**Visit note: bore cladding machine for a pipe repair contractor**

The customer repairs worn process pipe in yards and tented site workshops, and builds and mends most of its own gear. It needs a horizontal machine that lays corrosion-resistant alloy inside pipes by TIG welding, because a welder can only work near the mouth. It wants 30 a year.

- **Work:** bores of 50 to 180 mm, clad from one end to 600 mm deep, at least 3 mm thick, with no break in the bead. The largest job runs about ten hours.
- **Parts:** up to 100 kg. Some have branches that put their weight 150 mm off the bore's axis. All are fixed by four M16 bolts on a 250 mm circle. The customer's roller stands hold long pipes with the bore 725 mm above the floor.
- **Supplied by the customer:** a 300 A TIG source with cooler and argon, and 1.2 mm wire on 15 kg spools, type S300 to EN ISO 544.
- **Mains:** single phase, 230 V, 16 A.
- **Site:** a bay of 2.8 by 1.0 m, not counting pipe and loose leads. The hoist lifts 500 kg. Expect 5 to 40 °C, grinding dust and spatter.
- **Safety:** an emergency stop that a standing person can reach from either long side.
- **Service:** by their own fitters with hand tools. Wearing parts must come from ordinary trade suppliers.

This is a middle-priced machine. Cost matters, but a spoiled bead in a customer's pipe matters more.

We are a small machine builder that fabricates and machines. At this volume nothing will pay for moulds, patterns or press tools, and one fitter builds each machine from start to finish.

**Design reasoning**

## What a ten-hour bead asks for

At a bead pitch of 5 mm, 600 mm of depth takes 600 / 5 = 120 turns. In a 180 mm bore that is 120 × π × 0.18 = 68 m of bead, or 9.4 hours at 120 mm/min. A layer 3 mm thick then needs 5 × 3 × 120 / 1.13 = 1.6 m/min of 1.2 mm wire, and about 8 kg in all, so one spool finishes the job.

The torch must therefore circle the bore for hours while current, water, argon, wire and signals reach it.

## What turns, and what stands still

| Choice | Alternative | Why it loses |
|---|---|---|
| Torch turns, pipe is bolted still | Turn the pipe | 100 kg at 150 mm off axis swings 147 N m every turn. The turning torch and feeder are estimated at 25 N m. |
| Endless turning through rotary joints | Turn to and fro with wound leads | 120 reversals mean 120 breaks in the bead. |
| Wire feeder turns with the torch | Feeder on the floor | The wire's natural curl would keep its direction while the torch goes round, and carry the wire's end round the pool once a turn. |
| Gear pair beside a hollow spindle | Worm box on the spindle's axis | The box's bore is 18 mm. The leads have a 50 mm bore to run through. |

The price is a long spindle with a collector, a union and a slip ring in a row, and a feeder that swings behind.

## Holding pipe and torch on one line

The pipe bolts to a 20 mm ring plate with a 200 mm opening and four 18 mm holes on the 250 mm circle, 725 mm above the floor. Two 12 mm gussets carry it. With the part's weight 300 mm out and 150 mm to one side, the nearer gusset takes 95% of it and alone would see 932 N × 348 mm / 6,500 mm³ = 50 MPa where it is 57 mm deep. The stand has 2 mm of room at each side, shimmed at its bolts once the ring is centred on the spindle.

The bed shares the stand's frame of 40 × 40 × 3 tube. Carriage and full spool weigh about 195 kg and roll over an 885 mm span. The 20 mm bed plate alone would sag about 0.7 mm. The two 50 mm walls welded along its edges bring that to about 0.1 mm, not counting the give of the frame below.

## A lance that enters a 50 mm bore

The stainless jacket is 18 mm across and the copper head 20 mm. Water goes out in a 4 mm copper tube and returns in an 8 mm one, which also carries the current. Argon flows outside that.

About 0.79 m hangs free. Its own weight bends it 1.0 mm and the head another 0.4 mm, so the tip hangs about 1.4 mm low. The torch slide therefore follows the arc's voltage and corrects the gap all the way round. It strikes the arc by touching and lifting, so no high frequency runs beside the signal leads.

## Each axis: need against supply

| Axis | Need | Supply |
|---|---|---|
| Carriage, 1 kN at 25 mm/s | 1000 × 0.010 / (2π × 0.9) = 1.8 N m at the screw, 150 rpm | 20:1 worm box good for 39 N m; 400 W servo at 3000 rpm |
| Spindle, about 50 N m with friction | 50 × 64 / 116 = 28 N m at the pinion | 80:1 self-locking worm box, 40 N m |
| Torch slide, 200 N | 200 × 0.002 / (2π × 0.35) = 0.18 N m | 0.4 N m stepper on a Tr8 × 2 screw |
| Wire | 1.6 m/min | 10 m/min |

The overhanging feeder with a full spool tips the carriage with an estimated 400 N m, which adds 400 / 0.136 / 2 = 1.5 kN to a guide block rated at 26.5 kN. Two 30216 taper roller bearings, back to back, carry the spindle.

The spindle drive allows a 120 N m peak, which puts 66 N m on the 40 N m box. It is for setting only, never for welding, but the box isn't rated for it. Before release the drive's limit has to come down to 40 × 116 / 64 = 72 N m, which still covers the 50 N m needed.

## Getting 300 A, water and argon across

- **Current:** four 90 A brushes on a 190 mm bronze ring take 75 A each.
- **Fluids:** the union has three channels and five glide rings. One drain lies between water and argon, another before the front bearing.
- **Signals:** a bought 30-way slip ring.

Two bars from the headstock keep the union and slip ring housings from turning. A drag chain brings motor and signal cables. A 50 mm sleeve brings current, water and argon over the front rail.

## Materials and making, at 30 a year

Nothing here needs its own mould, pattern or press tool. Most flat work is laser-cut and most round work is turned. The accurate faces of bed and headstock are cut after welding, so that weld distortion is machined away.

| Pieces | Material | Process |
|---|---|---|
| Frame, runners | S235 tube | sawn, welded |
| Ring stand | S235 plate, one tube | laser-cut or sawn, welded |
| Bed | S235 plate | laser-cut, welded, seats milled to one level |
| Headstock | S235 plate | laser-cut, welded, then bored and faced |
| Way cover | S355, 1.5 mm | laser-cut, folded |
| Electrical box | DC01, 1.5 mm | laser-cut, folded |
| Spindle, gears | C45 | turned; teeth hobbed |
| Saddle, necks, torch slide | aluminium 6061-T6 | milled or turned |
| Collector | phosphor bronze on phenolic laminate | turned |
| Union | 304 rotor, 6061-T6 housing | turned, drilled |
| Lance | copper, 304, brass manifold | sawn, turned, milled, silver-brazed |
| Manifold hood | PA12 | powder printed |

Motors, worm boxes, guides, ball screw, bearings, slip ring, wire drive and nearly all controls are bought.

## Building and mending it

The fitter bolts down the bed, fits guides and screw, hangs the wired box beneath, then adds saddle and carriage plate and slides the way cover in. The headstock is clocked to the rails and dowelled. The gears drop in from above, and each one's shaft is then passed through it. Collector, union, slip ring and feeder follow from the rear. The lance is brazed and pressure-tested with its jacket pushed back. The ring stand is centred last.

Brushes draw outward once their caps are off. Tungsten, gas cup and wire tip are trade parts. The filter mats of fan and outlet lie under clip-on covers; the door's mat is stuck on behind the slots and peels off.

## Check against the brief

| Target | Verdict |
|---|---|
| Bores 50 to 180 mm | Met at 180 mm: the tungsten reaches radius 107. To be tested at 50 mm: the wire guide's clips and sleeve clear the wall by about 1.4 mm when the tungsten touches, and the lance's sag can use up half of that. |
| 600 mm deep | Met: 688 mm at the limit sensor |
| 3 mm layer, unbroken | To be tested |
| Ten hours at 300 A | Brushes rated 360 A in all; heat in the lance and wear of the tungsten to be tested |
| 100 kg part, bolt circle, 725 mm height | Met: 50 MPa in the nearer gusset, where S235 yields at 235 MPa; circle and height as asked |
| 1.2 mm wire on S300 spool, 15 kg | Met: the bought hub is made for 15 kg S300 spools, the wire drive for 0.8 to 1.6 mm wire |
| 230 V, 16 A | Met for the machine: 1100 / 230 = 4.8 A without the TIG source, behind a 10 A breaker. The source can't share this supply: at 300 A and about 22 V its arc alone takes 6.6 kW, and 230 V at 16 A gives 3.7 kW. The buyer has yet to say what feeds it. |
| Bay 2.8 × 1.0 m | Met without guards: 2.53 × 0.87 m with spool and sleeve; the guards' room is still to be checked |
| 500 kg hoist | Met by estimate: 393 kg without guards and leads, to be weighed with them |
| Stop from both long sides | Met without guards: the headstock has a button on each side, 815 mm above the floor. The receiver's own, at 244 mm, is too low for a standing person. All three are wired in series. |
| 5 to 40 °C, dust, spatter | To be tested; with finger guards alone, the fan would blow grinding dust over the drives, so fan, outlet and door slots have filter mats. As these choke the air, the box's heat at 40 °C has to be tested with the mats partly clogged. |
| Hand tools, trade wearing parts | Partly met: brushes, bearings, seals, filter mats, tungsten, cup and wire tip are trade parts; the collector ring, union rotor and torch head are made here, and changing the head takes brazing. Each machine is therefore to come with a spare lance, ready brazed and tested, that goes in with hand tools; the parts list doesn't hold it yet. To ask the buyer: will he take ring, rotor and further lances from us, or make them to our drawings? |
| No moulds, patterns or press tools | Met |
| Middle price | Not costed: bought parts, material and shop hours have to be priced before release |

One danger is still open, and its guards are missing: the feeder sweeps a circle about 530 mm across behind the headstock with no fixed fence, and the torch slide turns as openly in front. Release waits for mesh guards that enclose both over the carriage's whole travel, with doors that stay locked while the arc burns and keep drives and arc off while open, and with the stop buttons in reach outside. Still to be worked out are the guards' frame, the doors with their locks and wiring, and where the stop buttons go if the mesh shuts in those on the headstock. All of it has to fit the bay and the 107 kg that the hoist has left for guards and leads. The model doesn't have these guards yet.

design.py (build123d, millimetres) builds the pieces and their assembly, and ends with product, the parts list, where each made piece names the folder of its shop programs. Part 1 of 6:

FILE: design.py
"""Horizontal TIG machine that clads the bore of pipes: carriage, endless spindle, torch slide and wire feed."""

import math
from functools import cache
from typing import NamedTuple

from build123d import *


PX, NX, PY, NY, PZ, NZ = (1, 0, 0), (-1, 0, 0), (0, 1, 0), (0, -1, 0), (0, 0, 1), (0, 0, -1)
SIDES = (-1, 1)
COARSE = {3: 0.5, 4: 0.7, 5: 0.8, 6: 1, 8: 1.25, 10: 1.5, 12: 1.75}  # ISO 261 pitches
CLEAR = {3: 3.4, 4: 4.5, 5: 5.5, 6: 6.6, 8: 9, 10: 11, 12: 13.5}  # ISO 273 medium
CAP_HEAD = {3: (5.5, 2.5), 4: (7, 3), 5: (8.5, 4), 6: (10, 5), 8: (13, 6), 10: (16, 8), 12: (18, 10)}  # ISO 4762 head, key
SINK = {3: 6.5, 4: 8, 5: 10, 6: 11, 8: 14}  # counterbores for those heads
G14, G14_PITCH = 13.16, 1.337  # ISO 228 G1/4
SLIP = 0.04  # taken off a shaft or spigot that slides into its bore
EASY = 0.1  # the same, from 75 across
TIGHT = 0.02  # added to a shaft under a turning bearing ring, and taken off a small seat
PRESS = 0.04  # taken off a large bore that a bearing ring is pressed into
EDGE_BREAK = 0.3  # chamfer on the cut edges of plates that are too large to tumble


class Holes(NamedTuple):
    """Like holes: their mouths, the way they run, and their depth at full diameter."""

    d: float
    at: list
    depth: float
    way: tuple = NZ
    blind: bool = False
    thread: float = 0  # length of the thread; d is then its major diameter
    pitch: float = 0
    sink: tuple = ()  # counterbore: diameter, depth
    reamed: bool = False

    @property
    def core(self):
        return round(self.d - self.pitch, 1) if self.thread else self.d

    @property
    def counterdrilled(self):
        """The sink only clears the tap, and ends in a drill's cone."""
        return bool(self.sink) and self.sink[0] < 1.2 * self.d


def tapped(m, at, depth, way=NZ, blind=False, pitch=0, sink=()):
    pitch = pitch or COARSE[m]
    return Holes(m, at, depth + 3 * pitch * blind, way, blind, depth, pitch, sink)


def clear(m, at, depth, way=NZ, sunk=0):
    return Holes(CLEAR[m], at, depth, way, sink=(SINK[m], sunk) if sunk else ())


def polar(r, angle):
    return r * math.cos(math.radians(angle)), r * math.sin(math.radians(angle))


def circle_of(pcd, count, z, first=0):
    return [(*polar(pcd / 2, first + 360 * k / count), z) for k in range(count)]


def grid(xs, ys, zs):
    return [(x, y, z) for x in xs for y in ys for z in zs]


def both(size, about=0):
    return [about - size, about + size]


def row(pitch, count, about=0):
    return [about + pitch * (k - (count - 1) / 2) for k in range(count)]


def radial(m, outer, inner, z, angles, **more):
    """Tapped holes toward the axis of a round piece, one entry an angle."""
    return [tapped(m, [(*polar(outer / 2, a), z)], (outer - inner) / 2 + 1, (*polar(-1, a), 0), **more) for a in angles]


def stepped(start, *lands, edge=0.5, bore=False):
    """A turned contour as (diameter, z) from lands (diameter, z where it ends); its outside corners are chamfered."""
    way, points = (-1 if bore else 1), []
    for k, (d, end) in enumerate(lands):
        before = way * (d - lands[k - 1][0]) if k else math.inf
        after = way * (d - lands[k + 1][0]) if k + 1 < len(lands) else math.inf
        points += [(d - 2 * way * edge, start), (d, start + edge)] if edge and before > 2 * edge else [(d, start)]
        points += [(d, end - edge), (d - 2 * way * edge, end)] if edge and after > 2 * edge else [(d, end)]
        start = end
    return points


# ---------------------------------------------------------------- frame
TUBE, TUBE_WALL, TUBE_R = 40, 3, 4
FRAME_L, FRAME_W, FRAME_H, LOWER_Z = 2400, 800, 305, 72
MID_X = 25  # middle posts and the cross member under the bed
POST_L, MID_POST_L = FRAME_H - TUBE, FRAME_H - LOWER_Z - 2 * TUBE
LOWER_RAIL_L, CROSS_L = FRAME_L - 2 * TUBE, FRAME_W - 2 * TUBE
LUG_W, LUG_H, LUG_T, LUG_Z, LUG_CORNER, LUG_HOLE, LUG_HOLE_H = 44, 95, 8, 255, 10, 16, 75
AXIS_Z = 725  # spindle and workpiece

# ---------------------------------------------------------------- ring stand
STAND_X, RING_T, RING_D, RING_BORE, RING_DROP = -1215, 20, 390, 200, 172
GUSSET_Y, GUSSET_T = 160, 12
GUSSET_H, GUSSET_W, GUSSET_CORNER, GUSSET_R, LEG_H, LEG_L, LEG_SLOPE = 533, 77, 30, 60, 68, 843, 75
GUSSET_STEP = AXIS_Z - FRAME_H - math.ceil(math.sqrt((RING_D / 2) ** 2 - GUSSET_Y**2))  # the ring lies in the gussets above this
FOOT_BAR_L, FOOT_BAR_H, FOOT_BAR_Z, FOOT_BAR_CORNER = 490, 62, 320, 20
TIE_W, RUNNER_H, RUNNER_CAP_T = 60, 30, 3
RUNNER_L = MID_X + TUBE / 2 - STAND_X
STAND_SHIM_T = 2  # room at each side of the welded stand, shimmed to suit at its bolts once the ring is centred
RUNNER_Y = GUSSET_Y + GUSSET_T + STAND_SHIM_T + TUBE / 2
STAND_BOLTS = [165, 708]  # from the stand's outer face
RING_HOLES = [Holes(18, circle_of(250, 4, RING_T), RING_T)]  # M16 bolts of the workpiece's flange
GUSSET_HOLES = [tapped(10, grid(STAND_BOLTS, [RUNNER_H / 2], [GUSSET_T]), GUSSET_T)]
CRUSH_SLEEVE, SLEEVE_HOLE = (16, 2.5), 16.25  # keeps a bolt from crushing the tube
RUNNER_HOLES = [Holes(SLEEVE_HOLE, grid([x - RUNNER_L / 2 for x in STAND_BOLTS], [-TUBE / 2], [0]), TUBE, PY)]

# ---------------------------------------------------------------- bed and feed axis
BED_X0, BED_X1, BED_W, BED_T = -950, 128, 310, 20
BED_L, BED_X, BED_TOP = BED_X1 - BED_X0, (BED_X0 + BED_X1) / 2, FRAME_H + BED_T
BED_END_T, BED_END_H, BED_WALL_T, BED_WALL_H = 20, 73.5, 8, 50
BED_SPAN, END_SEAT_W = BED_L - 2 * BED_END_T, BED_END_T + 1
BED_WALL_L = BED_L - 2 * END_SEAT_W - 2
FILLER_T, FILLER_H, FILLER_GAP = 15, 25, 3  # carries the top of the stand's leg on, so that no gap closes under the saddle's wing
FILLER_X = STAND_X + LEG_L - LEG_SLOPE + FILLER_GAP
FILLER_L = BED_X + BED_WALL_L / 2 - FILLER_X
BEARER_X, BEARER_W, BEARER_L, BEARER_T = -860, 60, 384, 12
BED_BOLT_Y, DOWEL_Y = 135, 115


class Guide(NamedTuple):
    """A profile rail and its block."""

    length: float
    width: float
    height: float
    waist: float
    pitch: float
    holes: int
    hole: tuple  # diameter, counterbore, its depth
    top: float
    gap: float
    block: tuple  # length over the caps, length of the steel, width
    taps: tuple  # spacing, thread, depth


BED_GUIDE = Guide(1000, 23, 22, 16.6, 60, 17, (7, 11, 9), 40, 5.5, (84, 58, 48), (35, 6, 8))  # size 25
SLIDE_GUIDE = Guide(170, 12, 8, 10, 25, 7, (3.5, 6, 4.5), 13, 3, (45.4, 32.4, 27), (20, 3, 3.5))  # miniature 12, long
RAIL_Y, SEAT_W, SEAT_DEEP = 100, 26, 4  # rails and bed ends stand on one milled level
SEAT_T = BED_T - SEAT_DEEP
SEAT_Y = [-RAIL_Y - (SEAT_W - BED_GUIDE.width) / 2, RAIL_Y]  # the front rail lies against its shoulder, the rear one floats
RAIL_Z = BED_TOP - SEAT_DEEP
SCREW_Z, SCREW_D, SCREW_LEAD = 352, 25, 10
JOURNAL, BEARING_OD, BEARING_W, BEARING_PASS = 20, 42, 12, 36  # 6004 and 7004
BEARING_SEAT, NECK_SEAT = 17, 7  # depth of the seats in the bed end and in the neck
NUT_D, NUT_L, NUT_FLANGE, NUT_FLANGE_T, NUT_FLATS, NUT_PCD = 40, 85, 62, 12, 48, 51  # DIN 69051 flanged ball nut
NUT_ANGLES = [0, 45, 135, 180, 225, 315]
BUFFER_D, BUFFER_Y, BUFFER_Z = 40, 52, 368
SENSOR_X, SENSOR_Y, SENSOR_SIZE, SENSOR_L, SENSOR_PITCH = [-797, -58, -21], -58, 18, 32, 10.5  # they see the nut housing; the limits trip 8 and 4 before the buffers
BED_CABLE, BED_CABLE_D = (-150, -58), 20
NECK_D, NECK_FLANGE, NECK_FLANGE_T, NECK_PCD = 46, 80, 10, 64
FEED_NECK_L, SPINDLE_NECK_L = 72, 49
FEED_NECK_GAP = 0.5  # its flange stands off the bed end, so that its screws, at 4 N m, clamp the thrust bearings' outer rings
END_CAP_T, END_CAP_RECESS = 6, 3
COVER_T, COVER_W, COVER_FLANGE, COVER_TONGUE, COVER_SCREW_Y = 1.5, 308, 8, 14, [-100, -34, 34, 100]  # leant on, its edges land on the walls
BED_END_CORNER = 11  # lets the cover slide out through the stand
COVER_L, COVER_TONGUE_W = BED_SPAN - 1, COVER_W - 8 * COVER_T
COVER_SCREW_IN = 7  # from the bed end's inner face
COVER_PATH = [(y * (COVER_W - COVER_T) / 2, z) for y, z in ((-1, COVER_T - COVER_FLANGE), (-1, COVER_T / 2), (1, COVER_T / 2), (1, COVER_T - COVER_FLANGE))]
HANGER_X, HANGER_D = [-915, 82], 32

BEARER_HOLES = [tapped(8, grid([0], both(BED_BOLT_Y), [BEARER_T]), BEARER_T)]
BED_CROSS_HOLES = [Holes(SLEEVE_HOLE, grid(both(BED_BOLT_Y), [0], [TUBE / 2]), TUBE)]
BED_PLATE_HOLES = [
    clear(8, grid([BEARER_X - BED_X], both(BED_BOLT_Y), [BED_T]), BED_T),
    clear(8, grid([MID_X - BED_X], both(BED_BOLT_Y), [BED_T]), BED_T),
    clear(6, grid([x - BED_X for x in HANGER_X], both(BED_BOLT_Y), [BED_T]), BED_T),
    Holes(6, grid(both((BED_L - BED_END_T) / 2), both(DOWEL_Y), [SEAT_T]), SEAT_T, reamed=True),
    tapped(8, grid(both((BED_L - BED_END_T) / 2), both(BED_BOLT_Y), [SEAT_T]), SEAT_T),
    tapped(6, grid(row(BED_GUIDE.pitch, BED_GUIDE.holes), both(RAIL_Y), [SEAT_T]), SEAT_T),
    tapped(3, grid([s for x in SENSOR_X for s in both(SENSOR_PITCH / 2, x - BED_X)], [SENSOR_Y], [BED_T]), 9, blind=True),
    tapped(5, [(BED_CABLE[0] + 45 - BED_X, BED_CABLE[1], BED_T)], 8, blind=True),  # earth
]
BED_END_BORE = (0, SCREW_Z - RAIL_Z)
ARM_FOOT_HOLE, ARM_FOOT_PITCH = 78, 30  # torque arm's screws: from the gearbox axis, and apart
BED_END_HOLES = [
    clear(8, grid(both(BED_BOLT_Y), [BED_END_H], [BED_END_T / 2]), BED_END_H, NY, sunk=8.5),
    tapped(8, grid(both(BUFFER_Y), [BUFFER_Z - RAIL_Z], [BED_END_T]), BED_END_T),
    tapped(6, [(x, y + BED_END_BORE[1], z) for x, y, z in circle_of(NECK_PCD, 4, BED_END_T, 45) + grid([ARM_FOOT_HOLE], both(ARM_FOOT_PITCH / 2), [BED_END_T])], 12, blind=True),
    tapped(4, grid(COVER_SCREW_Y, [BED_END_H], [COVER_SCREW_IN]), 8, NY, blind=True),
    Holes(6, grid(both(DOWEL_Y), [0], [BED_END_T / 2]), 9, PY, blind=True, reamed=True),
]
NECK_HOLES = [clear(6, circle_of(NECK_PCD, 4, NECK_FLANGE_T, 45), NECK_FLANGE_T)]
END_CAP_OUT = stepped(0, (NECK_FLANGE, END_CAP_T))
END_CAP_HOLLOW = Holes(BEARING_PASS, [(0, 0, 0)], END_CAP_RECESS, PZ)  # clears the inner ring
END_CAP_HOLES = [clear(6, circle_of(NECK_PCD, 4, END_CAP_T, 45), END_CAP_T)]
COVER_HOLES = [clear(4, grid(both(BED_SPAN / 2 + COVER_SCREW_IN), COVER_SCREW_Y, [COVER_T]), COVER_T)]


def neck_contours(length, gap=0):
    return stepped(0, (NECK_FLANGE, NECK_FLANGE_T), (NECK_D, length - gap)), stepped(0, (BEARING_OD, NECK_SEAT - gap), (BEARING_PASS, length - gap), bore=True)


# ---------------------------------------------------------------- worm gearbox 040, 60 mm servo and torque arm
WORM_CENTRES, WORM_HALF, WORM_DEEP, WORM_SIDE, WORM_HUB, WORM_BORE, WORM_PCD, WORM_SPIGOT = 40, 50, 71.5, 35.5, 39, 18, 75, 60
WORM_INPUT, WORM_GAP = 83, 2  # motor face from the output axis; air between neck and hub
SERVO, SERVO_L, SERVO_PILOT, SERVO_SHAFT, SERVO_PCD, SERVO_FLANGE_T = 60, 98, 50, 14, 70, 7
ARM_T, ARM_W, ARM_START, ARM_WEB, ARM_END = 4, 80, 16, 58, 90
ARM_HOLES = [clear(6, circle_of(WORM_PCD, 4, -ARM_T, 45)[:2], ARM_T, PZ)]


def arm_path(neck):
    """Middle line of a torque arm; z = 0 is the gearbox's side."""
    drop = neck + WORM_GAP + WORM_HUB - WORM_SIDE
    return [(ARM_START, -ARM_T / 2), (ARM_WEB, -ARM_T / 2), (ARM_WEB, ARM_T / 2 - drop), (ARM_END, ARM_T / 2 - drop)]


def arm_foot_holes(neck):
    return [clear(6, grid(both(ARM_FOOT_PITCH / 2), [ARM_FOOT_HOLE], [arm_path(neck)[-1][1] + ARM_T / 2]), ARM_T)]


# ---------------------------------------------------------------- electrical box
BOX_X0, BOX_X1, BOX_W, BOX_Z, BOX_H, BOX_T, BOX_LIP = -1003, 100, 380, 86, 161, 1.5, 70
BOX_L, BOX_X = BOX_X1 - BOX_X0, (BOX_X0 + BOX_X1) / 2
BOX_PATH = [(s * y, z) for s in SIDES for y, z in ((BOX_W / 2 - BOX_LIP, BOX_H - BOX_T / 2), ((BOX_W - BOX_T) / 2, BOX_H - BOX_T / 2), ((BOX_W - BOX_T) / 2, BOX_T / 2))[::-s]]
LID_W, PILOT = 320, 3.2  # pilot of a 4.2 tapping screw
LID_SCREWS = grid(row(220, 5), both(150), [BOX_T])
HANGER_L = FRAME_H - BOX_Z - BOX_H - BOX_T
HANGER_OUT, HANGER_BORE = stepped(0, (HANGER_D, HANGER_L)), stepped(0, (8, HANGER_L), edge=0)
HANGERS = grid([x - BOX_X for x in HANGER_X], both(BED_BOLT_Y), [BOX_T])
FAN, FAN_T, FAN_PITCH, FAN_DUCT, FAN_HUB, FAN_X, FAN_Z, GRILLE, GRILLE_T = 120, 25, 105, 115.6, 42, -914, 165, 134, 5
OUTLET_AT, OUTLET, OUTLET_PITCH, OUTLET_D = (-344, 134), 84, 71.5, 76  # the fan's air leaves here, past the PLC, and by the door
DOOR_X, DOOR_L, DOOR_H, DOOR_LAP, DOOR_Z = -515, 860, 146, 15, BOX_Z + BOX_H / 2  # every unit comes out through it
EARTH_STUD = (-880, 150)
DOOR_SCREWS = grid(row(410, 3), both((DOOR_H - DOOR_LAP) / 2), [BOX_T])
DOOR_HOLES = [clear(4, DOOR_SCREWS, BOX_T)]
VENT_L, VENT_W, VENT_PITCH, VENTS = 70, 5, 14, 36
MAT_T, DOOR_MAT_L, DOOR_MAT_W = 5, 520, 90  # filter mats of fan, outlet and door
GLAND_HOLE = 20.2
FRONT_GLANDS, REAR_GLANDS, END_GLAND = [(-262, 125), (-29, 110)], [(-60, 200), (-10, 200), (40, 200), (40, 130)], (60, 200)
PANEL_X, PANEL_L, PANEL_W, PANEL_T, PANEL_LIFT = -520, 915, 230, 4, 8
PANEL_TOP = BOX_Z + PANEL_LIFT + PANEL_T
PANEL_SCREWS = grid(row(440, 3), both(105), [PANEL_T])
DIN_X, DIN_L = -745, 440  # EN 60715 TH35
DIN_SCREWS = row(210, 3)
DIN_UNITS = {"terminals": (-917, 60, 46, 42), "breaker": (-865, 36, 82, 70), "contactor": (-822, 45, 77, 86), "relay": (-738, 22.5, 99, 112), "supply": (-692, 63, 125, 113), "plc": (-600, 110, 90, 75)}  # x, width, length, height
CONTACTOR_PITCH = 47
FOOTED_UNITS = {"filter": ([-480], 50, 85, 40), "servo": ([-240, -180], 45, 160, 130), "stepper": ([-120], 34, 118, 76), "wire": ([-296], 34, 100, 76)}  # x of each, width, length, height
UNIT_EAR, UNIT_EAR_T = 14, 2
BOARD_X, BOARD_L, BOARD_W, BOARD_T, BOARD_LIFT = -380, 100, 70, 1.6, 12
BOARD_HOLES = [Holes(3.2, grid(both(BOARD_L / 2 - 5), both(BOARD_W / 2 - 5), [BOARD_T]), BOARD_T)]
PANEL_HOLES = [
    tapped(4, grid([DIN_X - PANEL_X + x for x in DIN_SCREWS], [0], [PANEL_T]) + [(x - PANEL_X, y, PANEL_T) for xs, _, length, _ in FOOTED_UNITS.values() for x in xs for y in both((length + UNIT_EAR) / 2)], PANEL_T),
    Holes(4.2, [(x + BOARD_X - PANEL_X, y, PANEL_T) for x, y, _ in BOARD_HOLES[0].at], PANEL_T),
]
RADIO_X, RADIO_L, RADIO_D, RADIO_H, RADIO_Z = -116, 182, 58, 140, 120
HOOK_X, HOOK_W, HOOK_T, HOOK_Z, HOOK_UP, HOOK_DOWN, HOOK_OUT = -92, 135, 2, 280, 23, 110, 62
HOOK_PATH = [(HOOK_T / 2, HOOK_UP), (HOOK_T / 2, -HOOK_T / 2), (HOOK_OUT + HOOK_T / 2, -HOOK_T / 2), (HOOK_OUT + HOOK_T / 2, -HOOK_DOWN)]
HOOK_HOLES = [clear(5, grid(both(45), [HOOK_T], [12]), HOOK_T, NY), clear(5, grid(both(45), [HOOK_OUT + HOOK_T], [-90]), HOOK_T, NY)]
RIVET_NUT_D, RIVET_NUT_HEAD, RIVET_NUT_L = 7, 1, 12  # M5
FRONT_RAIL_HOLES = [Holes(RIVET_NUT_D, [(HOOK_X + x, TUBE / 2, HOOK_Z + z - FRAME_H + TUBE / 2) for x, _, z in HOOK_HOLES[0].at], TUBE_WALL, NY)]
STOP_BUTTON = (62, 124)  # on the receiver's front

# ---------------------------------------------------------------- carriage
CARRIAGE_X, CARRIAGE_L, CARRIAGE_W, CARRIAGE_Z, CARRIAGE_T, HEAD_FOOT_T = -47, 236, 420, 398, 11.5, 14  # ground and faced from 12 and 15 plate
SADDLE_Z = RAIL_Z + BED_GUIDE.top
SADDLE_L, SADDLE_W, SADDLE_H = 220, 356, CARRIAGE_Z - SADDLE_Z
SADDLE_BODY_W, SADDLE_T, WING_T, EAR_W, CHANNEL_DEEP = 280, 24, 8, 20, 16
BLOCK_X = (SADDLE_L - BED_GUIDE.block[0]) / 2
HOUSING_W, HOUSING_H, HOUSING_L = 80, 50, 50  # ball nut's housing
CHANNEL_W = HOUSING_W + 1
HOUSING_SCREW_X, HOUSING_SCREW_Y = 15, 33
GLIDE_D, GLIDE_H = 20, 9  # carries the way cover where it sags
GLIDE_OUT, GLIDE_HOLE = [(GLIDE_D, 0), (GLIDE_D, GLIDE_H - 3), (GLIDE_D - 6, GLIDE_H)], clear(4, [(0, 0, GLIDE_H)], GLIDE_H, sunk=5.5)
EAR_SCREWS = grid(row(70, 3), both((SADDLE_W - EAR_W) / 2), [0])
HEAD_BOLTS = grid(both(100), both(190), [0])
HEAD_DOWEL, HEAD_DOWEL_L, HEAD_DOWELS = 8, 40, grid([95], both((SADDLE_W - EAR_W) / 2), [0])  # reamed through foot, plate and saddle once the spindle is clocked to the rails
TRAVEL = [BED_X0 + BED_END_T + BUFFER_D - CARRIAGE_X + SADDLE_L / 2, BED_X1 - BED_END_T - BUFFER_D - CARRIAGE_X - SADDLE_L / 2]


def at_height(points, z):
    return [(x, y, z) for x, y, *_ in points]


def block_screws(guide, xs, ys, z):
    half = guide.taps[0] / 2
    return grid([s for x in xs for s in both(half, x)], [s for y in ys for s in both(half, y)], [z])


SADDLE_HOLES = [
    clear(6, block_screws(BED_GUIDE, both(BLOCK_X), both(RAIL_Y), SADDLE_T), SADDLE_T, sunk=6),
    clear(6, grid(both(HOUSING_SCREW_X), both(HOUSING_SCREW_Y), [SADDLE_T]), SADDLE_T - CHANNEL_DEEP),
    tapped(8, at_height(EAR_SCREWS, SADDLE_H), SADDLE_H - SADDLE_T + WING_T),
    tapped(4, grid([0], both(RAIL_Y), [SADDLE_T]), 8, blind=True),
    Holes(HEAD_DOWEL, at_height(HEAD_DOWELS, SADDLE_H), SADDLE_H - SADDLE_T + WING_T, reamed=True),
]
HOUSING_HOLES = [
    tapped(6, [(*polar(NUT_PCD / 2, a), HOUSING_L) for a in NUT_ANGLES], 10, blind=True),
    tapped(6, grid(both(HOUSING_SCREW_Y), [HOUSING_H / 2], both(HOUSING_SCREW_X, HOUSING_L / 2)), 12, NY, blind=True),
]
CARRIAGE_HOLES = [
    clear(8, at_height(EAR_SCREWS, CARRIAGE_T), CARRIAGE_T, sunk=8.3),
    tapped(12, at_height(HEAD_BOLTS, CARRIAGE_T), CARRIAGE_T),
    Holes(HEAD_DOWEL, at_height(HEAD_DOWELS, CARRIAGE_T), CARRIAGE_T, reamed=True),
]
HEAD_FOOT_HOLES = [clear(12, at_height(HEAD_BOLTS, HEAD_FOOT_T), HEAD_FOOT_T), Holes(HEAD_DOWEL, at_height(HEAD_DOWELS, HEAD_FOOT_T), HEAD_FOOT_T, reamed=True)]

# ---------------------------------------------------------------- headstock
HEAD_X, HEAD_L, HEAD_W, HEAD_TOP, HEAD_PLATE_T, HEAD_SIDE_T, HEAD_COVER_T = -78, 120, 320, 893, 12, 6, 5
HEAD_X0, HEAD_X1 = both(HEAD_L / 2, HEAD_X)
HEAD_Z = CARRIAGE_Z + CARRIAGE_T + HEAD_FOOT_T
HEAD_H, HEAD_PLATE_W = HEAD_TOP - HEAD_Z, HEAD_W - 2 * HEAD_SIDE_T
MODULE, WHEEL_TEETH, PINION_TEETH, BACKLASH = 2.5, 116, 64, 0.1
PINION_ANGLE = 252  # from the spindle, seen from the feeder
PINION_AT = polar(MODULE * (WHEEL_TEETH + PINION_TEETH) / 2, PINION_ANGLE)
WHEEL_W, WHEEL_HUB, WHEEL_HUB_L, WHEEL_WINDOW, WHEEL_WINDOW_PCD, PINION_W = 24, 100, 43.5, 25, 190, 28  # the hub floats by 1 between the cones, so that the nut alone sets them
INDEX_R, INDEX_ANGLE = 132, 8
SPINDLE_BORE, NOSE_D, SEAT_D, TAIL_D = 50, 100, 80, 75
TAPER_OD, TAPER_T, TAPER_B, TAPER_C = 140, 28.25, 26, 22  # ISO 355 30216
TAPER_ROLLER, TAPER_ROLLERS, TAPER_ANGLE, TAPER_LEAN, TAPER_APEX, TAPER_S = 14.1, 21, 16, 14.2, -203, 224.3
CARTRIDGE_D, CARTRIDGE_L, CARTRIDGE_FLANGE, CARTRIDGE_FLANGE_T, CARTRIDGE_SEAT, CARTRIDGE_PCD = 160, 45, 200, 8, 40, 180
CARTRIDGE_SPIGOT, FACING_D, FACING_DEEP = CARTRIDGE_D - SLIP, CARTRIDGE_FLANGE + 4, 1.5  # seats and bores are cut after welding; each spigot is ground to suit its bore as measured
CAP_PCD, CAP_D, CAP_FLANGE_TOP, CAP_BOSS, CAP_TOP = 150, 160, 12, 136, 19
FRONT_SEAL, REAR_SEAL = (NOSE_D, 120, 12), (TAIL_D, 100, 10)  # DIN 3760
SEAL_TOP, CAP_START, CAP_RECESS = 17, -2, 124  # the recess clears the lock nut
CONE_BACK = HEAD_L / 2 - CARTRIDGE_SEAT + TAPER_T  # the inner rings' backs, from the headstock's middle
NOSE_X, TAIL_X, THREAD_END, THREAD_START, RELIEF_W, RELIEF_D = -163, 475, 66.5, 48, 4, 77  # M80 x 2, from the headstock's middle
KEY_W, KEY_H, KEY_L, KEY_SINK, KEY_RISE = 14, 9, 40, 5.5, 3.8  # DIN 6885, four sizes down on the hollow spindle
SMALL_KEY, SMALL_KEY_L, SMALL_KEY_SINK, SMALL_KEY_RISE = 6, 25, 3.5, 2.8  # DIN 6885
WINDOW_X, WINDOW_D, WINDOW_L, WINDOW_FLOOR, WINDOW_ANGLES = 91, 20, 38, 22, [0, 90, 180, 270]  # slots, in which lead and hoses bend at three diameters
TAIL_END_PCD = 63
SPINDLE_OUT = stepped(NOSE_X - HEAD_X, (NOSE_D - EASY, -CONE_BACK), (SEAT_D + TIGHT, THREAD_START - RELIEF_W / 2), (SEAT_D, THREAD_END), (TAIL_D - EASY, TAIL_X - HEAD_X), edge=1.5)
SPINDLE_TAIL_HOLES = [tapped(5, circle_of(TAIL_END_PCD, 8, TAIL_X - HEAD_X), 11, blind=True)]
CARTRIDGE_OUT = stepped(-CARTRIDGE_L, (CARTRIDGE_SPIGOT, -FACING_DEEP), (CARTRIDGE_FLANGE, CARTRIDGE_FLANGE_T), edge=1)
CARTRIDGE_BORE = stepped(-CARTRIDGE_L, (126, -CARTRIDGE_SEAT), (TAPER_OD - PRESS, CARTRIDGE_FLANGE_T), bore=True)
CARTRIDGE_HOLES = [clear(8, circle_of(CARTRIDGE_PCD, 6, CARTRIDGE_FLANGE_T), CARTRIDGE_FLANGE_T + FACING_DEEP), tapped(4, circle_of(CAP_PCD, 4, CARTRIDGE_FLANGE_T, 45), 8, blind=True)]
CAP_HOLES = [clear(4, circle_of(CAP_PCD, 4, CAP_FLANGE_TOP, 45), CAP_FLANGE_TOP - CARTRIDGE_FLANGE_T)]


def cap_contours(seal):
    shaft, outer, width = seal
    return (stepped(CAP_START, (TAPER_OD - PRESS - EASY, CARTRIDGE_FLANGE_T), (CAP_D, CAP_FLANGE_TOP), (CAP_BOSS, CAP_TOP)),
            stepped(CAP_START, (CAP_RECESS, SEAL_TOP - width), (outer, SEAL_TOP), (shaft + 3, CAP_TOP), bore=True))


WHEEL_OUT = stepped(-WHEEL_HUB_L / 2, (WHEEL_HUB, -WHEEL_W / 2), (MODULE * (WHEEL_TEETH + 2), WHEEL_W / 2), (WHEEL_HUB, WHEEL_HUB_L / 2), edge=0)
WHEEL_BORE = stepped(-WHEEL_HUB_L / 2, (SEAT_D + SLIP, WHEEL_HUB_L / 2), bore=True)  # F7, over the bearings' journal
WHEEL_HOLES = [tapped(6, [(*polar(INDEX_R, INDEX_ANGLE), WHEEL_W / 2)], 12, blind=True)]
WHEEL_WINDOWS = [Holes(WHEEL_WINDOW, circle_of(WHEEL_WINDOW_PCD, 12, WHEEL_W / 2), WHEEL_W)]
PINION_OUT = stepped(-PINION_W / 2, (MODULE * (PINION_TEETH + 2), PINION_W / 2), edge=0)
PINION_BORE = stepped(-PINION_W / 2, (JOURNAL + SLIP, PINION_W / 2), bore=True)  # F7, over the bearing's journal
REAR_SEAT = BEARING_W - NECK_SEAT
COLLAR_D, COLLAR_END = 26, HEAD_L / 2 - REAR_SEAT
SPINDLE_BOX_X = HEAD_X1 + SPINDLE_NECK_L + WORM_GAP + WORM_HUB
FEED_BOX_X = BED_X1 + FEED_NECK_L + WORM_GAP + WORM_HUB
SHAFT_JOURNAL = JOURNAL + TIGHT / 2  # k5
SHAFT_OUT = stepped(0.5 - HEAD_L / 2, (SHAFT_JOURNAL, PINION_W / 2), (COLLAR_D, COLLAR_END), (SHAFT_JOURNAL, COLLAR_END + BEARING_W + 1), (WORM_BORE - SLIP, SPINDLE_BOX_X + WORM_HUB - HEAD_X))
SHAFT_KEYS = [(0, JOURNAL), (SPINDLE_BOX_X - HEAD_X, WORM_BORE)]
SLEEVE_L = (HEAD_L - PINION_W) / 2 - BEARING_W - 0.5
SLEEVE_OUT, SLEEVE_BORE = stepped(0, (COLLAR_D, SLEEVE_L)), stepped(0, (JOURNAL + 0.2, SLEEVE_L), edge=0)

# torque bars of the union and the slip ring
BAR, BAR_R, BAR_ANGLES, BAR_END_X = 20, 150, [42, 214], 291
BAR_FOOT_L, BAR_FOOT_W, BAR_FOOT_T, BAR_FOOT_PITCH = 66, 28, 10, 46
BAR_L = BAR_END_X - HEAD_X1 - BAR_FOOT_T
STAY_X = 256
BAR_HOLES = [clear(8, [(BAR / 2, 0, STAY_X - HEAD_X1 - BAR_FOOT_T)], BAR, NX), tapped(8, [(0, 0, BAR_L)], 16, blind=True)]
BAR_FOOT_HOLES = [clear(8, grid([0], both(BAR_FOOT_PITCH / 2), [BAR_FOOT_T]), BAR_FOOT_T)]


def turned_by(points, angle):
    c, s = polar(1, angle)
    return [(x * c - y * s, x * s + y * c, z) for x, y, z in points]


# ---------------------------------------------------------------- welding-current collector
COLLECTOR_X, COLLECTOR_D, COLLECTOR_BORE, COLLECTOR_W, INSULATOR_W = 3, 190, 140, 25, 25
HUB_D, HUB_L, HUB_COLLAR, HUB_END, BOND = 104, 58, 116, 76, 0.1
COLLECTOR_HUB_OUT, COLLECTOR_HUB_BORE = stepped(0, (HUB_D - BOND, HUB_L), (HUB_COLLAR, HUB_END)), stepped(0, (TAIL_D, HUB_END), bore=True)
COLLECTOR_HUB_HOLES = radial(8, HUB_COLLAR, TAIL_D, (HUB_L + HUB_END) / 2, [45, 135])
INSULATOR_OUT, INSULATOR_BORE = stepped(0, (COLLECTOR_D, INSULATOR_W), (COLLECTOR_BORE - 0.2, HUB_L)), stepped(0, (HUB_D, HUB_L), bore=True)
COLLECTOR_PCD, LEAD_ANGLE = 166, 270
INSULATOR_HOLES = [clear(6, circle_of(COLLECTOR_PCD, 4, 0, 45), INSULATOR_W, PZ)._replace(sink=(13, 16))]
COLLECTOR_OUT, COLLECTOR_IN = stepped(0, (COLLECTOR_D, COLLECTOR_W)), stepped(0, (COLLECTOR_BORE, COLLECTOR_W), bore=True)
COLLECTOR_HOLES = [tapped(8, [(*polar(COLLECTOR_PCD / 2, LEAD_ANGLE), COLLECTOR_W)], 16, blind=True), tapped(6, circle_of(COLLECTOR_PCD, 4, 0, 45), 12, PZ, blind=True)]
BRUSH_ANGLES, BRUSH_W, BRUSH_T, BRUSH_L = row(30, 4, 115), 25, 20, 24
YOKE_ANGLE = sum(BRUSH_ANGLES) / len(BRUSH_ANGLES)
HOLDER_R, HOLDER_W, HOLDER_T, HOLDER_H, POCKET_R, BRUSH_PLAY = 98, 46, 28, 38, 4.5, 0.2
HOLDER_SCREW = 18
HOLDER_HOLES = [clear(5, grid(both(HOLDER_SCREW), [HOLDER_T / 2], [HOLDER_H / 2]), HOLDER_T, NY), tapped(5, grid(both(HOLDER_SCREW), [0], [HOLDER_H]), 10, blind=True)]
BRUSH_CAP_T, PIGTAIL_SLOT = 3, 6  # the cap comes off sideways from the pigtail, and the brush is drawn outward
BRUSH_CAP_HOLES = [clear(5, grid(both(HOLDER_SCREW), [0], [BRUSH_CAP_T]), BRUSH_CAP_T)]
SPRING_D, SPRING_WIRE, SPRING_COILS, SPRING_FREE = 12, 1, 7, 33  # 15 N on each new brush
SPRING_L = HOLDER_R + HOLDER_H - COLLECTOR_D / 2 - BRUSH_L
BRUSH_X = COLLECTOR_X + INSULATOR_W + COLLECTOR_W / 2
YOKE_T, YOKE_W, YOKE_SPAN, YOKE_LOBE = 10, 26, 116, 30
YOKE_R, YOKE_X = HOLDER_R + HOLDER_H / 2, BRUSH_X - HOLDER_T / 2 - YOKE_T
PILLAR_R, PILLAR_ANGLES, PILLAR_D = 156, [85, 145], 24
PILLAR_L = YOKE_X - HEAD_X1
PILLAR_OUT, PILLAR_BORE = stepped(0, (PILLAR_D, PILLAR_L)), stepped(0, (CLEAR[8], PILLAR_L), edge=0)
YOKE_HOLES = [clear(8, [(*polar(PILLAR_R, a), YOKE_T) for a in PILLAR_ANGLES], YOKE_T), clear(5, [p for a in BRUSH_ANGLES for p in turned_by(grid([YOKE_R], both(HOLDER_SCREW), [YOKE_T]), a)], YOKE_T)]
TERMINAL_AT, TERMINAL_L, TERMINAL_W, TERMINAL_T = (20, -15), 70, 76, 20  # on the headstock's cover
BUS_X, BUS_W, BUS_L, BUS_T = 20, 26, 76, 8
TERMINAL_HOLES = [clear(5, grid([-20], both(25), [TERMINAL_T]), TERMINAL_T, sunk=9), tapped(5, grid([BUS_X], both(8), [TERMINAL_T]), 13.5, blind=True), Holes(10, grid([BUS_X], both(26), [TERMINAL_T]), 6, blind=True)]
BUS_HOLES = [clear(5, [(0, y, BUS_T) for _, y, _ in TERMINAL_HOLES[1].at], BUS_T), tapped(8, [(0, y, BUS_T) for _, y, _ in TERMINAL_HOLES[2].at], BUS_T)]
LUG_PALM, EARTH_PALM = 3, 0.8  # thickness of the cable lugs

HEAD_COVER_SCREW_Y = [-80, 80]
HEAD_COVER_HOLES = [
    clear(5, grid(both((HEAD_L - HEAD_PLATE_T) / 2), HEAD_COVER_SCREW_Y, [HEAD_COVER_T]), HEAD_COVER_T),
    tapped(5, [(x + TERMINAL_AT[0], y + TERMINAL_AT[1], HEAD_COVER_T) for x, y, _ in TERMINAL_HOLES[0].at], HEAD_COVER_T),
]


def head_plate_holes(pinion):
    return [
        tapped(8, circle_of(CARTRIDGE_PCD, 6, HEAD_PLATE_T), HEAD_PLATE_T),
        tapped(6, [(x + pinion[0], y + pinion[1], z) for x, y, z in circle_of(NECK_PCD, 4, HEAD_PLATE_T, 45)], HEAD_PLATE_T),
        tapped(5, grid(HEAD_COVER_SCREW_Y, [HEAD_TOP - AXIS_Z], [HEAD_PLATE_T / 2]), 10, NY, blind=True),
    ]


FRONT_PINION_AT = (-PINION_AT[0], PINION_AT[1])  # seen from the torch
FRONT_PLATE_HOLES = head_plate_holes(FRONT_PINION_AT)
REAR_PLATE_HOLES = head_plate_holes(PINION_AT) + [
    tapped(6, grid(both(ARM_FOOT_PITCH / 2, PINION_AT[0]), [PINION_AT[1] + ARM_FOOT_HOLE], [HEAD_PLATE_T]), HEAD_PLATE_T),
    tapped(8, [p for a in BAR_ANGLES for p in turned_by(grid([BAR_R], both(BAR_FOOT_PITCH / 2), [HEAD_PLATE_T]), a)] + at_height(YOKE_HOLES[0].at, HEAD_PLATE_T), HEAD_PLATE_T),
    tapped(12, [(*polar(INDEX_R, INDEX_ANGLE), HEAD_PLATE_T)], HEAD_PLATE_T, pitch=1),
]

# ---------------------------------------------------------------- rotary union: water out, water back, argon
UNION_X, UNION_L, UNION_D, ROTOR_D, UNION_PLAY = 140, 136, 228, 120, 0.3
UNION_BEARING = (ROTOR_D, 150, 16)  # 6824
ROTOR_START, ROTOR_HEAD, ROTOR_HEAD_END, ROTOR_SHOULDER = -28, 140, -3, 128  # from the housing's front face
CHANNEL_PITCH, CHANNEL_GROOVE, CHANNEL_D = 20, 10, 128
CHANNELS = [40, 60, 92]
UNION_SEALS = sorted({z for channel in CHANNELS for z in both(CHANNEL_PITCH / 2, channel)})
SEAL_GROOVE, SEAL_GROOVE_D, SEAL_RING_T = 3.2, 127.5, 1.5  # ISO 7425-2, light series; the 2.62 cord behind the PTFE ring is squeezed by 14%
DRAINS, DRAIN_GROOVE, DRAIN_D = [24, 76], 4, 126  # what weeps runs out below, before the front bearing and between the water's seal and the argon's
UNION_FLOAT = 1  # the outer rings slide in their seats; the cover locates the rear one
PORT_ANGLES, DUCT_ANGLES, DUCT_R = [140, 180, 140], [225, 135, 45], 49
ROTOR_SEAT, ROTOR_TRACK = ROTOR_D + TIGHT, ROTOR_D - SLIP  # the front bearing passes the seals' track freely
ROTOR_OUT = stepped(ROTOR_START, (ROTOR_HEAD, ROTOR_HEAD_END), (ROTOR_SHOULDER, 0), (ROTOR_SEAT, UNION_BEARING[2]), (ROTOR_TRACK, UNION_L - UNION_BEARING[2]), (ROTOR_SEAT, UNION_L + 2), edge=1)
ROTOR_BORE = stepped(ROTOR_START, (TAIL_D, UNION_L + 2), bore=True)
ROTOR_DUCTS = [Holes(G14, [(*polar(DUCT_R, a), ROTOR_START)], z - ROTOR_START + 5, PZ, True, 10, G14_PITCH) for a, z in zip(DUCT_ANGLES, CHANNELS)]
ROTOR_PORTS = [Holes(6, [(*polar(ROTOR_D / 2, a), z)], ROTOR_D / 2 - DUCT_R - 3, (*polar(-1, a), 0)) for a, z in zip(DUCT_ANGLES, CHANNELS)]
ROTOR_SET_SCREWS = radial(8, ROTOR_HEAD, TAIL_D, (ROTOR_START + ROTOR_HEAD_END) / 2, [90, 180], sink=(9, 14))
UNION_OUT = stepped(0, (UNION_D, UNION_L), edge=1)
UNION_BORE = stepped(0, (UNION_BEARING[1], UNION_BEARING[2] + UNION_FLOAT), (142, UNION_BEARING[2] + 3), (ROTOR_D + UNION_PLAY, UNION_L - UNION_BEARING[2] - 2), (142, UNION_L - UNION_BEARING[2]),
                     (UNION_BEARING[1], UNION_L), edge=1, bore=True)
UNION_GROOVES = [(d, *both(width / 2, z)) for d, width, places in ((CHANNEL_D, CHANNEL_GROOVE, CHANNELS), (SEAL_GROOVE_D, SEAL_GROOVE, UNION_SEALS), (DRAIN_D, DRAIN_GROOVE, DRAINS)) for z in places]
UNION_DRAINS = [Holes(5, grid([0], [-UNION_D / 2], DRAINS), (UNION_D - ROTOR_D) / 2 + 1, PY)]
SPOT = 1.5  # depth of the spot faces on the drum
UNION_PORTS = [Holes(G14, [(*polar(UNION_D / 2, a), z)], (UNION_D - ROTOR_D) / 2 + 1, (*polar(-1, a), 0), False, 12, G14_PITCH, (22, SPOT)) for a, z in zip(PORT_ANGLES, CHANNELS)]
UNION_STAYS = [tapped(8, [(*polar(UNION_D / 2, a), STAY_X - UNION_X)], 18, (*polar(-1, a), 0), True, sink=(18, SPOT)) for a in BAR_ANGLES]
UNION_COVER_D, UNION_COVER_BORE, UNION_COVER_T, UNION_PCD = 236, 142, 10, 190
UNION_END_HOLES = [tapped(6, circle_of(UNION_PCD, 6, UNION_L), 12, blind=True)]
UNION_COVER_HOLES = [clear(6, circle_of(UNION_PCD, 6, UNION_COVER_T), UNION_COVER_T)]
STAY_L = BAR_R - BAR / 2 - UNION_D / 2 + SPOT
STAY_OUT, STAY_BORE = stepped(0, (16, STAY_L)), stepped(0, (CLEAR[8], STAY_L), edge=0)

# ---------------------------------------------------------------- signal slip ring and tail
SLIP_X, SLIP_L, SLIP_D, SLIP_ROTOR_D, SLIP_COLLAR, SLIP_COLLAR_T, SLIP_SCREW_R, SLIP_SCREW_PITCH = 300, 116, 240, 130, 170, 8, 108, 20
TAB_T, TAB_W, TAB_IN, TAB_OUT, TAB_BUSH = 6, 38, 98, 165, 16
TAB_BUSH_FLANGE = SLIP_X - TAB_T - BAR_END_X  # rubber lets the stator follow its own bearings
TAB_HOLES = [clear(6, grid([SLIP_SCREW_R], both(SLIP_SCREW_PITCH / 2), [0]), TAB_T, PZ), Holes(TAB_BUSH, [(BAR_R, 0, TAB_T)], TAB_T)]
TAIL_HUB_X, TAIL_HUB_D, TAIL_HUB_L, TAIL_FLANGE_T, TAIL_FLANGE_PCD, TAIL_PCD = SLIP_X + SLIP_L + SLIP_COLLAR_T, 136, 68, 8, 154, 118
TAIL_HUB_OUT, TAIL_HUB_BORE = stepped(0, (SLIP_COLLAR, TAIL_FLANGE_T), (TAIL_HUB_D, TAIL_HUB_L)), stepped(0, (TAIL_D, TAIL_X - TAIL_HUB_X), (SPINDLE_BORE, TAIL_HUB_L), bore=True)
TAIL_HUB_HOLES = [clear(5, circle_of(TAIL_FLANGE_PCD, 6, TAIL_FLANGE_T), TAIL_FLANGE_T), tapped(8, circle_of(TAIL_PCD, 6, TAIL_HUB_L, 40), 16, blind=True)]
TAIL_HUB_END_HOLES = [Holes(CLEAR[5], circle_of(TAIL_END_PCD, 8, TAIL_HUB_L), TAIL_HUB_X + TAIL_HUB_L - TAIL_X, sink=(9, 5.5))]  # onto the spindle's end
LEAD_WAY_D, LEAD_WAY_ANGLES = 12, row(15, 3, 270)  # the slip ring's leads pass through the flange, clear of its stator
TAIL_HUB_LEAD_WAYS = [Holes(LEAD_WAY_D, [(*polar(TAIL_FLANGE_PCD / 2, a), TAIL_FLANGE_T) for a in LEAD_WAY_ANGLES], TAIL_FLANGE_T)]
TAIL_ROLL, NOSE_ROLL = 40, -20
TAIL_PLATE_X, TAIL_PLATE_T, TAIL_PLATE_R, TAIL_PLATE_BORE = TAIL_HUB_X + TAIL_HUB_L, 12, 74, 60
TAIL_PLATE_CORNERS = [(125, -70), (125, -135), (80, -175)]
CARRIER_TOP, CARRIER_T, CARRIER_W, CARRIER_X0, CARRIER_X1 = -110, 15, 212, 512, 1140
TAIL_SHELF_L, TAIL_SHELF_W, TAIL_SHELF_T, RIB_H, RIB_TIP, RIB_T, RIB_Y = 186, 240, 10, 36, 10, 6, 65
TAIL_SHELF_X = TAIL_PLATE_X + TAIL_PLATE_T
CARRIER_BOLTS = grid([528, 672], both(92), [0])
ISOLATOR_L, ISOLATOR_W, ISOLATOR_H, ISOLATOR_TOP = 70, 140, 80, -90
TAIL_PLATE_HOLES = [
    clear(8, circle_of(TAIL_PCD, 6, TAIL_PLATE_T), TAIL_PLATE_T),
    clear(5, grid(both(30), [-155], [TAIL_PLATE_T]), TAIL_PLATE_T),
    tapped(4, circle_of(80, 3, TAIL_PLATE_T, 90), TAIL_PLATE_T),
    Holes(WINDOW_D, [(-85, -60, TAIL_PLATE_T)], TAIL_PLATE_T),  # leads of the slip ring and the arc voltage isolator
]
GUIDE_RING_D, GUIDE_RING_T = 100, 10
GUIDE_RING_OUT = stepped(-10, (TAIL_PLATE_BORE - 0.4, 0), (GUIDE_RING_D, GUIDE_RING_T), edge=1)
GUIDE_RING_BORE = stepped(-10, (SPINDLE_BORE, GUIDE_RING_T), edge=2, bore=True)
GUIDE_RING_HOLES = [clear(4, at_height(TAIL_PLATE_HOLES[2].at, GUIDE_RING_T), GUIDE_RING_T, sunk=4.5)]
VALVE_X, VALVE_W, VALVE_L, VALVE_H, VALVE_SCREW_Y = row(24, 3, 570), 22, 116, 20, 28  # water valve, flow switch in the open return, argon valve

# ---------------------------------------------------------------- wire feeder; its pieces share an origin at the tray's front, on the carrier
TRAY_X, TRAY_L, TRAY_W, TRAY_T, TRAY_LIP = 635, 503, 210, 2, 12
TRAY_FLOOR_W = TRAY_W - 6 * TRAY_T  # clear of the lips' bends
TRAY_PATH = [(y * (TRAY_W - TRAY_T) / 2, z) for y, z in ((-1, TRAY_LIP), (-1, TRAY_T / 2), (1, TRAY_T / 2), (1, TRAY_LIP))]
DECK_X0, DECK_X1, DECK_W, DECK_TOP = 30, 400, 152, 18
DECK_FLAT_W = DECK_W - 4 * TRAY_T  # between the legs' bends
DECK_PATH = [(y * (DECK_W - TRAY_T) / 2, z) for y, z in ((-1, TRAY_T), (-1, DECK_TOP - TRAY_T / 2), (1, DECK_TOP - TRAY_T / 2), (1, TRAY_T))]
WELL_AT, WELL_L, WELL_W, WELL_R = (330, 8), 116, 106, 14  # clears the spool's rim
DRIVE_AT, DRIVE_BASE_T = (131, -22), 6
DRIVE_SCREWS = grid(both(62), [-28, 70], [0])
SPOOL_AT = (468, 168)  # along the tray and above the carrier; a spool's rim passes 6 over the tray's lip
SPOOL_HUB, SPOOL_W, SPOOL_PIN_R, SPOOL_PIN_D = 50, 103, 44.5, 9  # EN ISO 544 S300: bore 50.5, driving hole 10
SPOOL_SEAT, SPOOL_THREAD, SPOOL_PITCH, SPOOL_NUT_D, SPOOL_NUT_L = 46, 48, 3, 66, 17  # the retaining nut goes on after the spool
SPOOL_NUT_Z = SPOOL_SEAT + SPOOL_W
SPOOL_THREAD_Z, SPOOL_END = SPOOL_NUT_Z - 5, SPOOL_NUT_Z + SPOOL_NUT_L + 1

UPRIGHT_T, UPRIGHT_Y, UPRIGHT_H, UPRIGHT_X0, UPRIGHT_X1, UPRIGHT_FOOT_X, UPRIGHT_FOOT_Y, UPRIGHT_FLANGE, UPRIGHT_LIFT = 4, 82, 212, 245, 523, (403, 503), 38, 22, 30
UPRIGHT_PATH = [(UPRIGHT_FOOT_Y, TRAY_T + UPRIGHT_T / 2), (UPRIGHT_Y + UPRIGHT_T / 2, TRAY_T + UPRIGHT_T / 2), (UPRIGHT_Y + UPRIGHT_T / 2, UPRIGHT_H - UPRIGHT_T / 2), (UPRIGHT_Y + UPRIGHT_FLANGE, UPRIGHT_H - UPRIGHT_T / 2)]
UPRIGHT_CORNER = 10
WEB_H, WEB_FOOT, WEB_TOP, WEB_SNIPE = 194, 42, 14, 6  # a web at each side of the hub carries the spool's tumbling weight to the foot
WEBS = [(406, 0), (500, 6)]  # x of each at the foot, and its lean
BEAD_L, BEAD_W, BEAD_T = 110, 10, 3
TRAY_BEADS, UPRIGHT_BEAD = grid([412, 470], [-26], [TRAY_T]), (352, 132, 48)  # the upright's: x, z, slope
STRUT_X, STRUT_W, STRUT_Z0, STRUT_Z1 = 250, 26, 160, 340
UPRIGHT_HOLES = [clear(6, grid([420, 482], [60], [TRAY_T + UPRIGHT_T]), UPRIGHT_T), clear(10, [(SPOOL_AT[0], UPRIGHT_Y + UPRIGHT_T, SPOOL_AT[1])], UPRIGHT_T, NY)]
UPRIGHT_SPARE_HOLES = [Holes(5, grid([416], [UPRIGHT_Y + UPRIGHT_T], [40]), UPRIGHT_T, NY)]
AXLE_PEG_D, AXLE_PEG_R = 6, 25  # keeps the hub's axle from turning
UPRIGHT_PEG_HOLES = [clear(AXLE_PEG_D, [(SPOOL_AT[0], UPRIGHT_Y + UPRIGHT_T, SPOOL_AT[1] - AXLE_PEG_R)], UPRIGHT_T, NY)]
TRAY_HOLES = [clear(6, [(85, -89, TRAY_T), (85, 89, TRAY_T), (442, -89, TRAY_T)], TRAY_T), clear(6, at_height(UPRIGHT_HOLES[0].at, TRAY_T), TRAY_T)]
DRIVE_BOLTS = [(x + DRIVE_AT[0], y + DRIVE_AT[1], DECK_TOP) for x, y, _ in DRIVE_SCREWS]
DECK_HOLES = [Holes(6.4, DRIVE_BOLTS, TRAY_T), Holes(4, [(252, 52, DECK_TOP), (252, 34, DECK_TOP), (228, -52, DECK_TOP), (285, -62, DECK_TOP), (330, -62, DECK_TOP)], TRAY_T)]
GUARD_D, GUARD_WALL, GUARD_R, GUARD_Y = 16, 1.5, 32, 90
GUARD_SIDE = [(66, TRAY_T + GUARD_D / 2), (-9, TRAY_T + GUARD_D / 2), (-1, 256), (327, 356)]
GUARD_POINTS = [(x, s * GUARD_Y, z) for s in SIDES for x, z in GUARD_SIDE[::-s]]
GUARD_SLOPE = math.degrees(math.atan2(GUARD_SIDE[3][1] - GUARD_SIDE[2][1], GUARD_SIDE[3][0] - GUARD_SIDE[2][0]))
ROOF_T, ROOF_FROM, ROOF_L, ROOF_FLANGE = 1.5, 155, 92, 28  # along the guard's sloping tubes
ROOF_W = 2 * GUARD_Y - GUARD_D
ROOF_PATH = [(0, 0), (ROOF_L, 0), (ROOF_L, -ROOF_FLANGE)]
ROOF_HOLES = [Holes(4, [(x, y, ROOF_T / 2) for x, y in ((-42, 14), (-38, 52), (-16, 12), (24, 50), (52, 12))], ROOF_T)]
FRONT_FROM, FRONT_H = 95, 80  # plate between the guard's legs, above the wire outlet
LEG_LEAN = math.degrees(math.atan2(GUARD_SIDE[2][0] - GUARD_SIDE[1][0], GUARD_SIDE[2][1] - GUARD_SIDE[1][1]))
FEED_MODULE, FEED_TEETH, ROLL_X, WIRE_H = 1.25, 25, 28, 52
ROLL_Y = FEED_MODULE * FEED_TEETH / 2
FEED_PINION_Y = ROLL_Y + math.sqrt((2 * ROLL_Y) ** 2 - ROLL_X**2)
CARRIER_HOLES = [
    clear(8, [(x - CARRIER_X0, y, CARRIER_T) for x, y, _ in CARRIER_BOLTS], CARRIER_T, sunk=8.5),
    tapped(6, [(x + TRAY_X - CARRIER_X0, y, CARRIER_T) for holes in TRAY_HOLES for x, y, _ in holes.at], CARRIER_T),
    tapped(4, grid([x - CARRIER_X0 for x in VALVE_X], both(VALVE_SCREW_Y), [CARRIER_T]), CARRIER_T),
]
TAIL_SHELF_HOLES = [tapped(8, [(x - TAIL_SHELF_X, y, TAIL_SHELF_T) for x, y, _ in CARRIER_BOLTS], TAIL_SHELF_T)]

# ---------------------------------------------------------------- nose, torch slide and lance
NOSE_HUB_X, NOSE_HUB_L, NOSE_FLANGE, NOSE_FLANGE_T, NOSE_NECK, NOSE_SPIGOT, NOSE_PCD, NOSE_WINDOW = -160, 72, 180, 26, 108, 58, 78, 34
NOSE_HUB_END, NOSE_MOUTH = NOSE_HUB_L + 19, 2.5  # the wire liner slides over the spigot's chamfered mouth
NOSE_HUB_OUT = stepped(0, (NOSE_FLANGE, NOSE_FLANGE_T), (NOSE_NECK, NOSE_HUB_L), (NOSE_SPIGOT - SLIP, NOSE_HUB_END))
NOSE_HUB_BORE = stepped(0, (NOSE_D, NOSE_HUB_X - NOSE_X), (SPINDLE_BORE, NOSE_HUB_END), bore=True)[:-2] + [(SPINDLE_BORE, NOSE_HUB_END - 2 * NOSE_MOUTH), (SPINDLE_BORE + 2 * NOSE_MOUTH, NOSE_HUB_END)]
NOSE_HUB_HOLES = [clear(10, circle_of(NOSE_PCD, 4, NOSE_HUB_L, 45), NOSE_HUB_L)]
NOSE_WINDOW_Z = (NOSE_FLANGE_T + NOSE_HUB_L) / 2
SPINDLE_NOSE_HOLES = [tapped(10, circle_of(NOSE_PCD, 4, NOSE_X - HEAD_X, 45 + NOSE_ROLL), 16, PZ, blind=True)]
BRACKET_X, BRACKET_T, BRACKET_R = NOSE_HUB_X - NOSE_HUB_L, 20, 56
SLIDE_X, SLIDE_Z, SHELF_T, SHELF_L = -335, -110, 10, 140
BRACKET_CORNERS = [(100, -75), (100, SLIDE_Z - SHELF_T)]
BRACKET_HOLES = [clear(10, circle_of(NOSE_PCD, 4, BRACKET_T, 45), BRACKET_T)]
SLIDE_W, SLIDE_H, SLIDE_Y0, SLIDE_Y1, SLIDE_WALL, SLIDE_FLOOR, SLIDE_END_T = 106, 48, -90, 130, 6, 10, 10
SLIDE_RAIL_X, SLIDE_RAIL_Y, LEAD_Z, LEAD_D, LEAD = 31, 40, 28, 8, 2
SLIDER_W, SLIDER_L, SLIDER_TOP, TONGUE_W, TONGUE_Z = 92, 80, 68, 32, 12
SLIDER_Z = SLIDE_FLOOR + SLIDE_GUIDE.top
STROKE = [-10, SLIDE_Y1 - SLIDER_L / 2]
SLIDE_SCREWS = grid(both(14), [-75, 115], [0])
SLIDE_END_SCREWS = grid(both((SLIDE_W - SLIDE_WALL) / 2), [5, 33], [SLIDE_END_T])
KNOB_END_SCREWS = SLIDE_END_SCREWS + [(0, SLIDE_FLOOR / 2, SLIDE_END_T)]
REBATE_X, REBATE_DEEP = -6, 8  # clears the heads of the clamp's screws
SHELF_HOLES = [clear(5, at_height(SLIDE_SCREWS, -SHELF_T), SHELF_T, PZ)]
SLIDE_BASE_HOLES = [
    tapped(6, [(0, STROKE[0] - SLIDER_L / 2 - CAP_HEAD[6][0] / 2, SLIDE_FLOOR)], SLIDE_FLOOR),
    tapped(3, grid(both(SLIDE_RAIL_X), row(SLIDE_GUIDE.pitch, SLIDE_GUIDE.holes, SLIDE_RAIL_Y), [0]), SLIDE_FLOOR, PZ),
    tapped(5, SLIDE_SCREWS, SLIDE_FLOOR, PZ),
    tapped(3, [(x, SLIDE_Y0, z) for x, z, _ in KNOB_END_SCREWS], 8, PY, blind=True),
    tapped(3, [(x, SLIDE_Y1, z) for x, z, _ in SLIDE_END_SCREWS], 8, NY, blind=True),
    tapped(8, [(SLIDE_W / 2, STROKE[0] + 4 - SLIDER_L / 2, 35)], SLIDE_WALL, NX, pitch=1),  # the home sensor sees the slider 4 before its stop
]
KNOB_BEARING = (6, 19, 6)  # 626
KNOB_SEAT, KNOB_PASS = KNOB_BEARING[1] - TIGHT / 2, 15
NEMA17, NEMA17_L, NEMA17_PILOT, NEMA17_PITCH = 42, 62, 22, 31
REAR_SHAFT_D, REAR_SHAFT_OUT = 5, 2  # the lead screw runs on through rotor and encoder, so that an anvil backs it while the knob's bearing is pressed on
SLIDE_END_HOLES = [clear(3, SLIDE_END_SCREWS, SLIDE_END_T)]
RETAINER, RETAINER_T, RETAINER_PITCH = 32, 2, 24
RETAINER_HOLES = [clear(3, grid(both(RETAINER_PITCH / 2), both(RETAINER_PITCH / 2), [RETAINER_T]), RETAINER_T), Holes(KNOB_PASS + 1, [(0, 0, RETAINER_T)], RETAINER_T)]
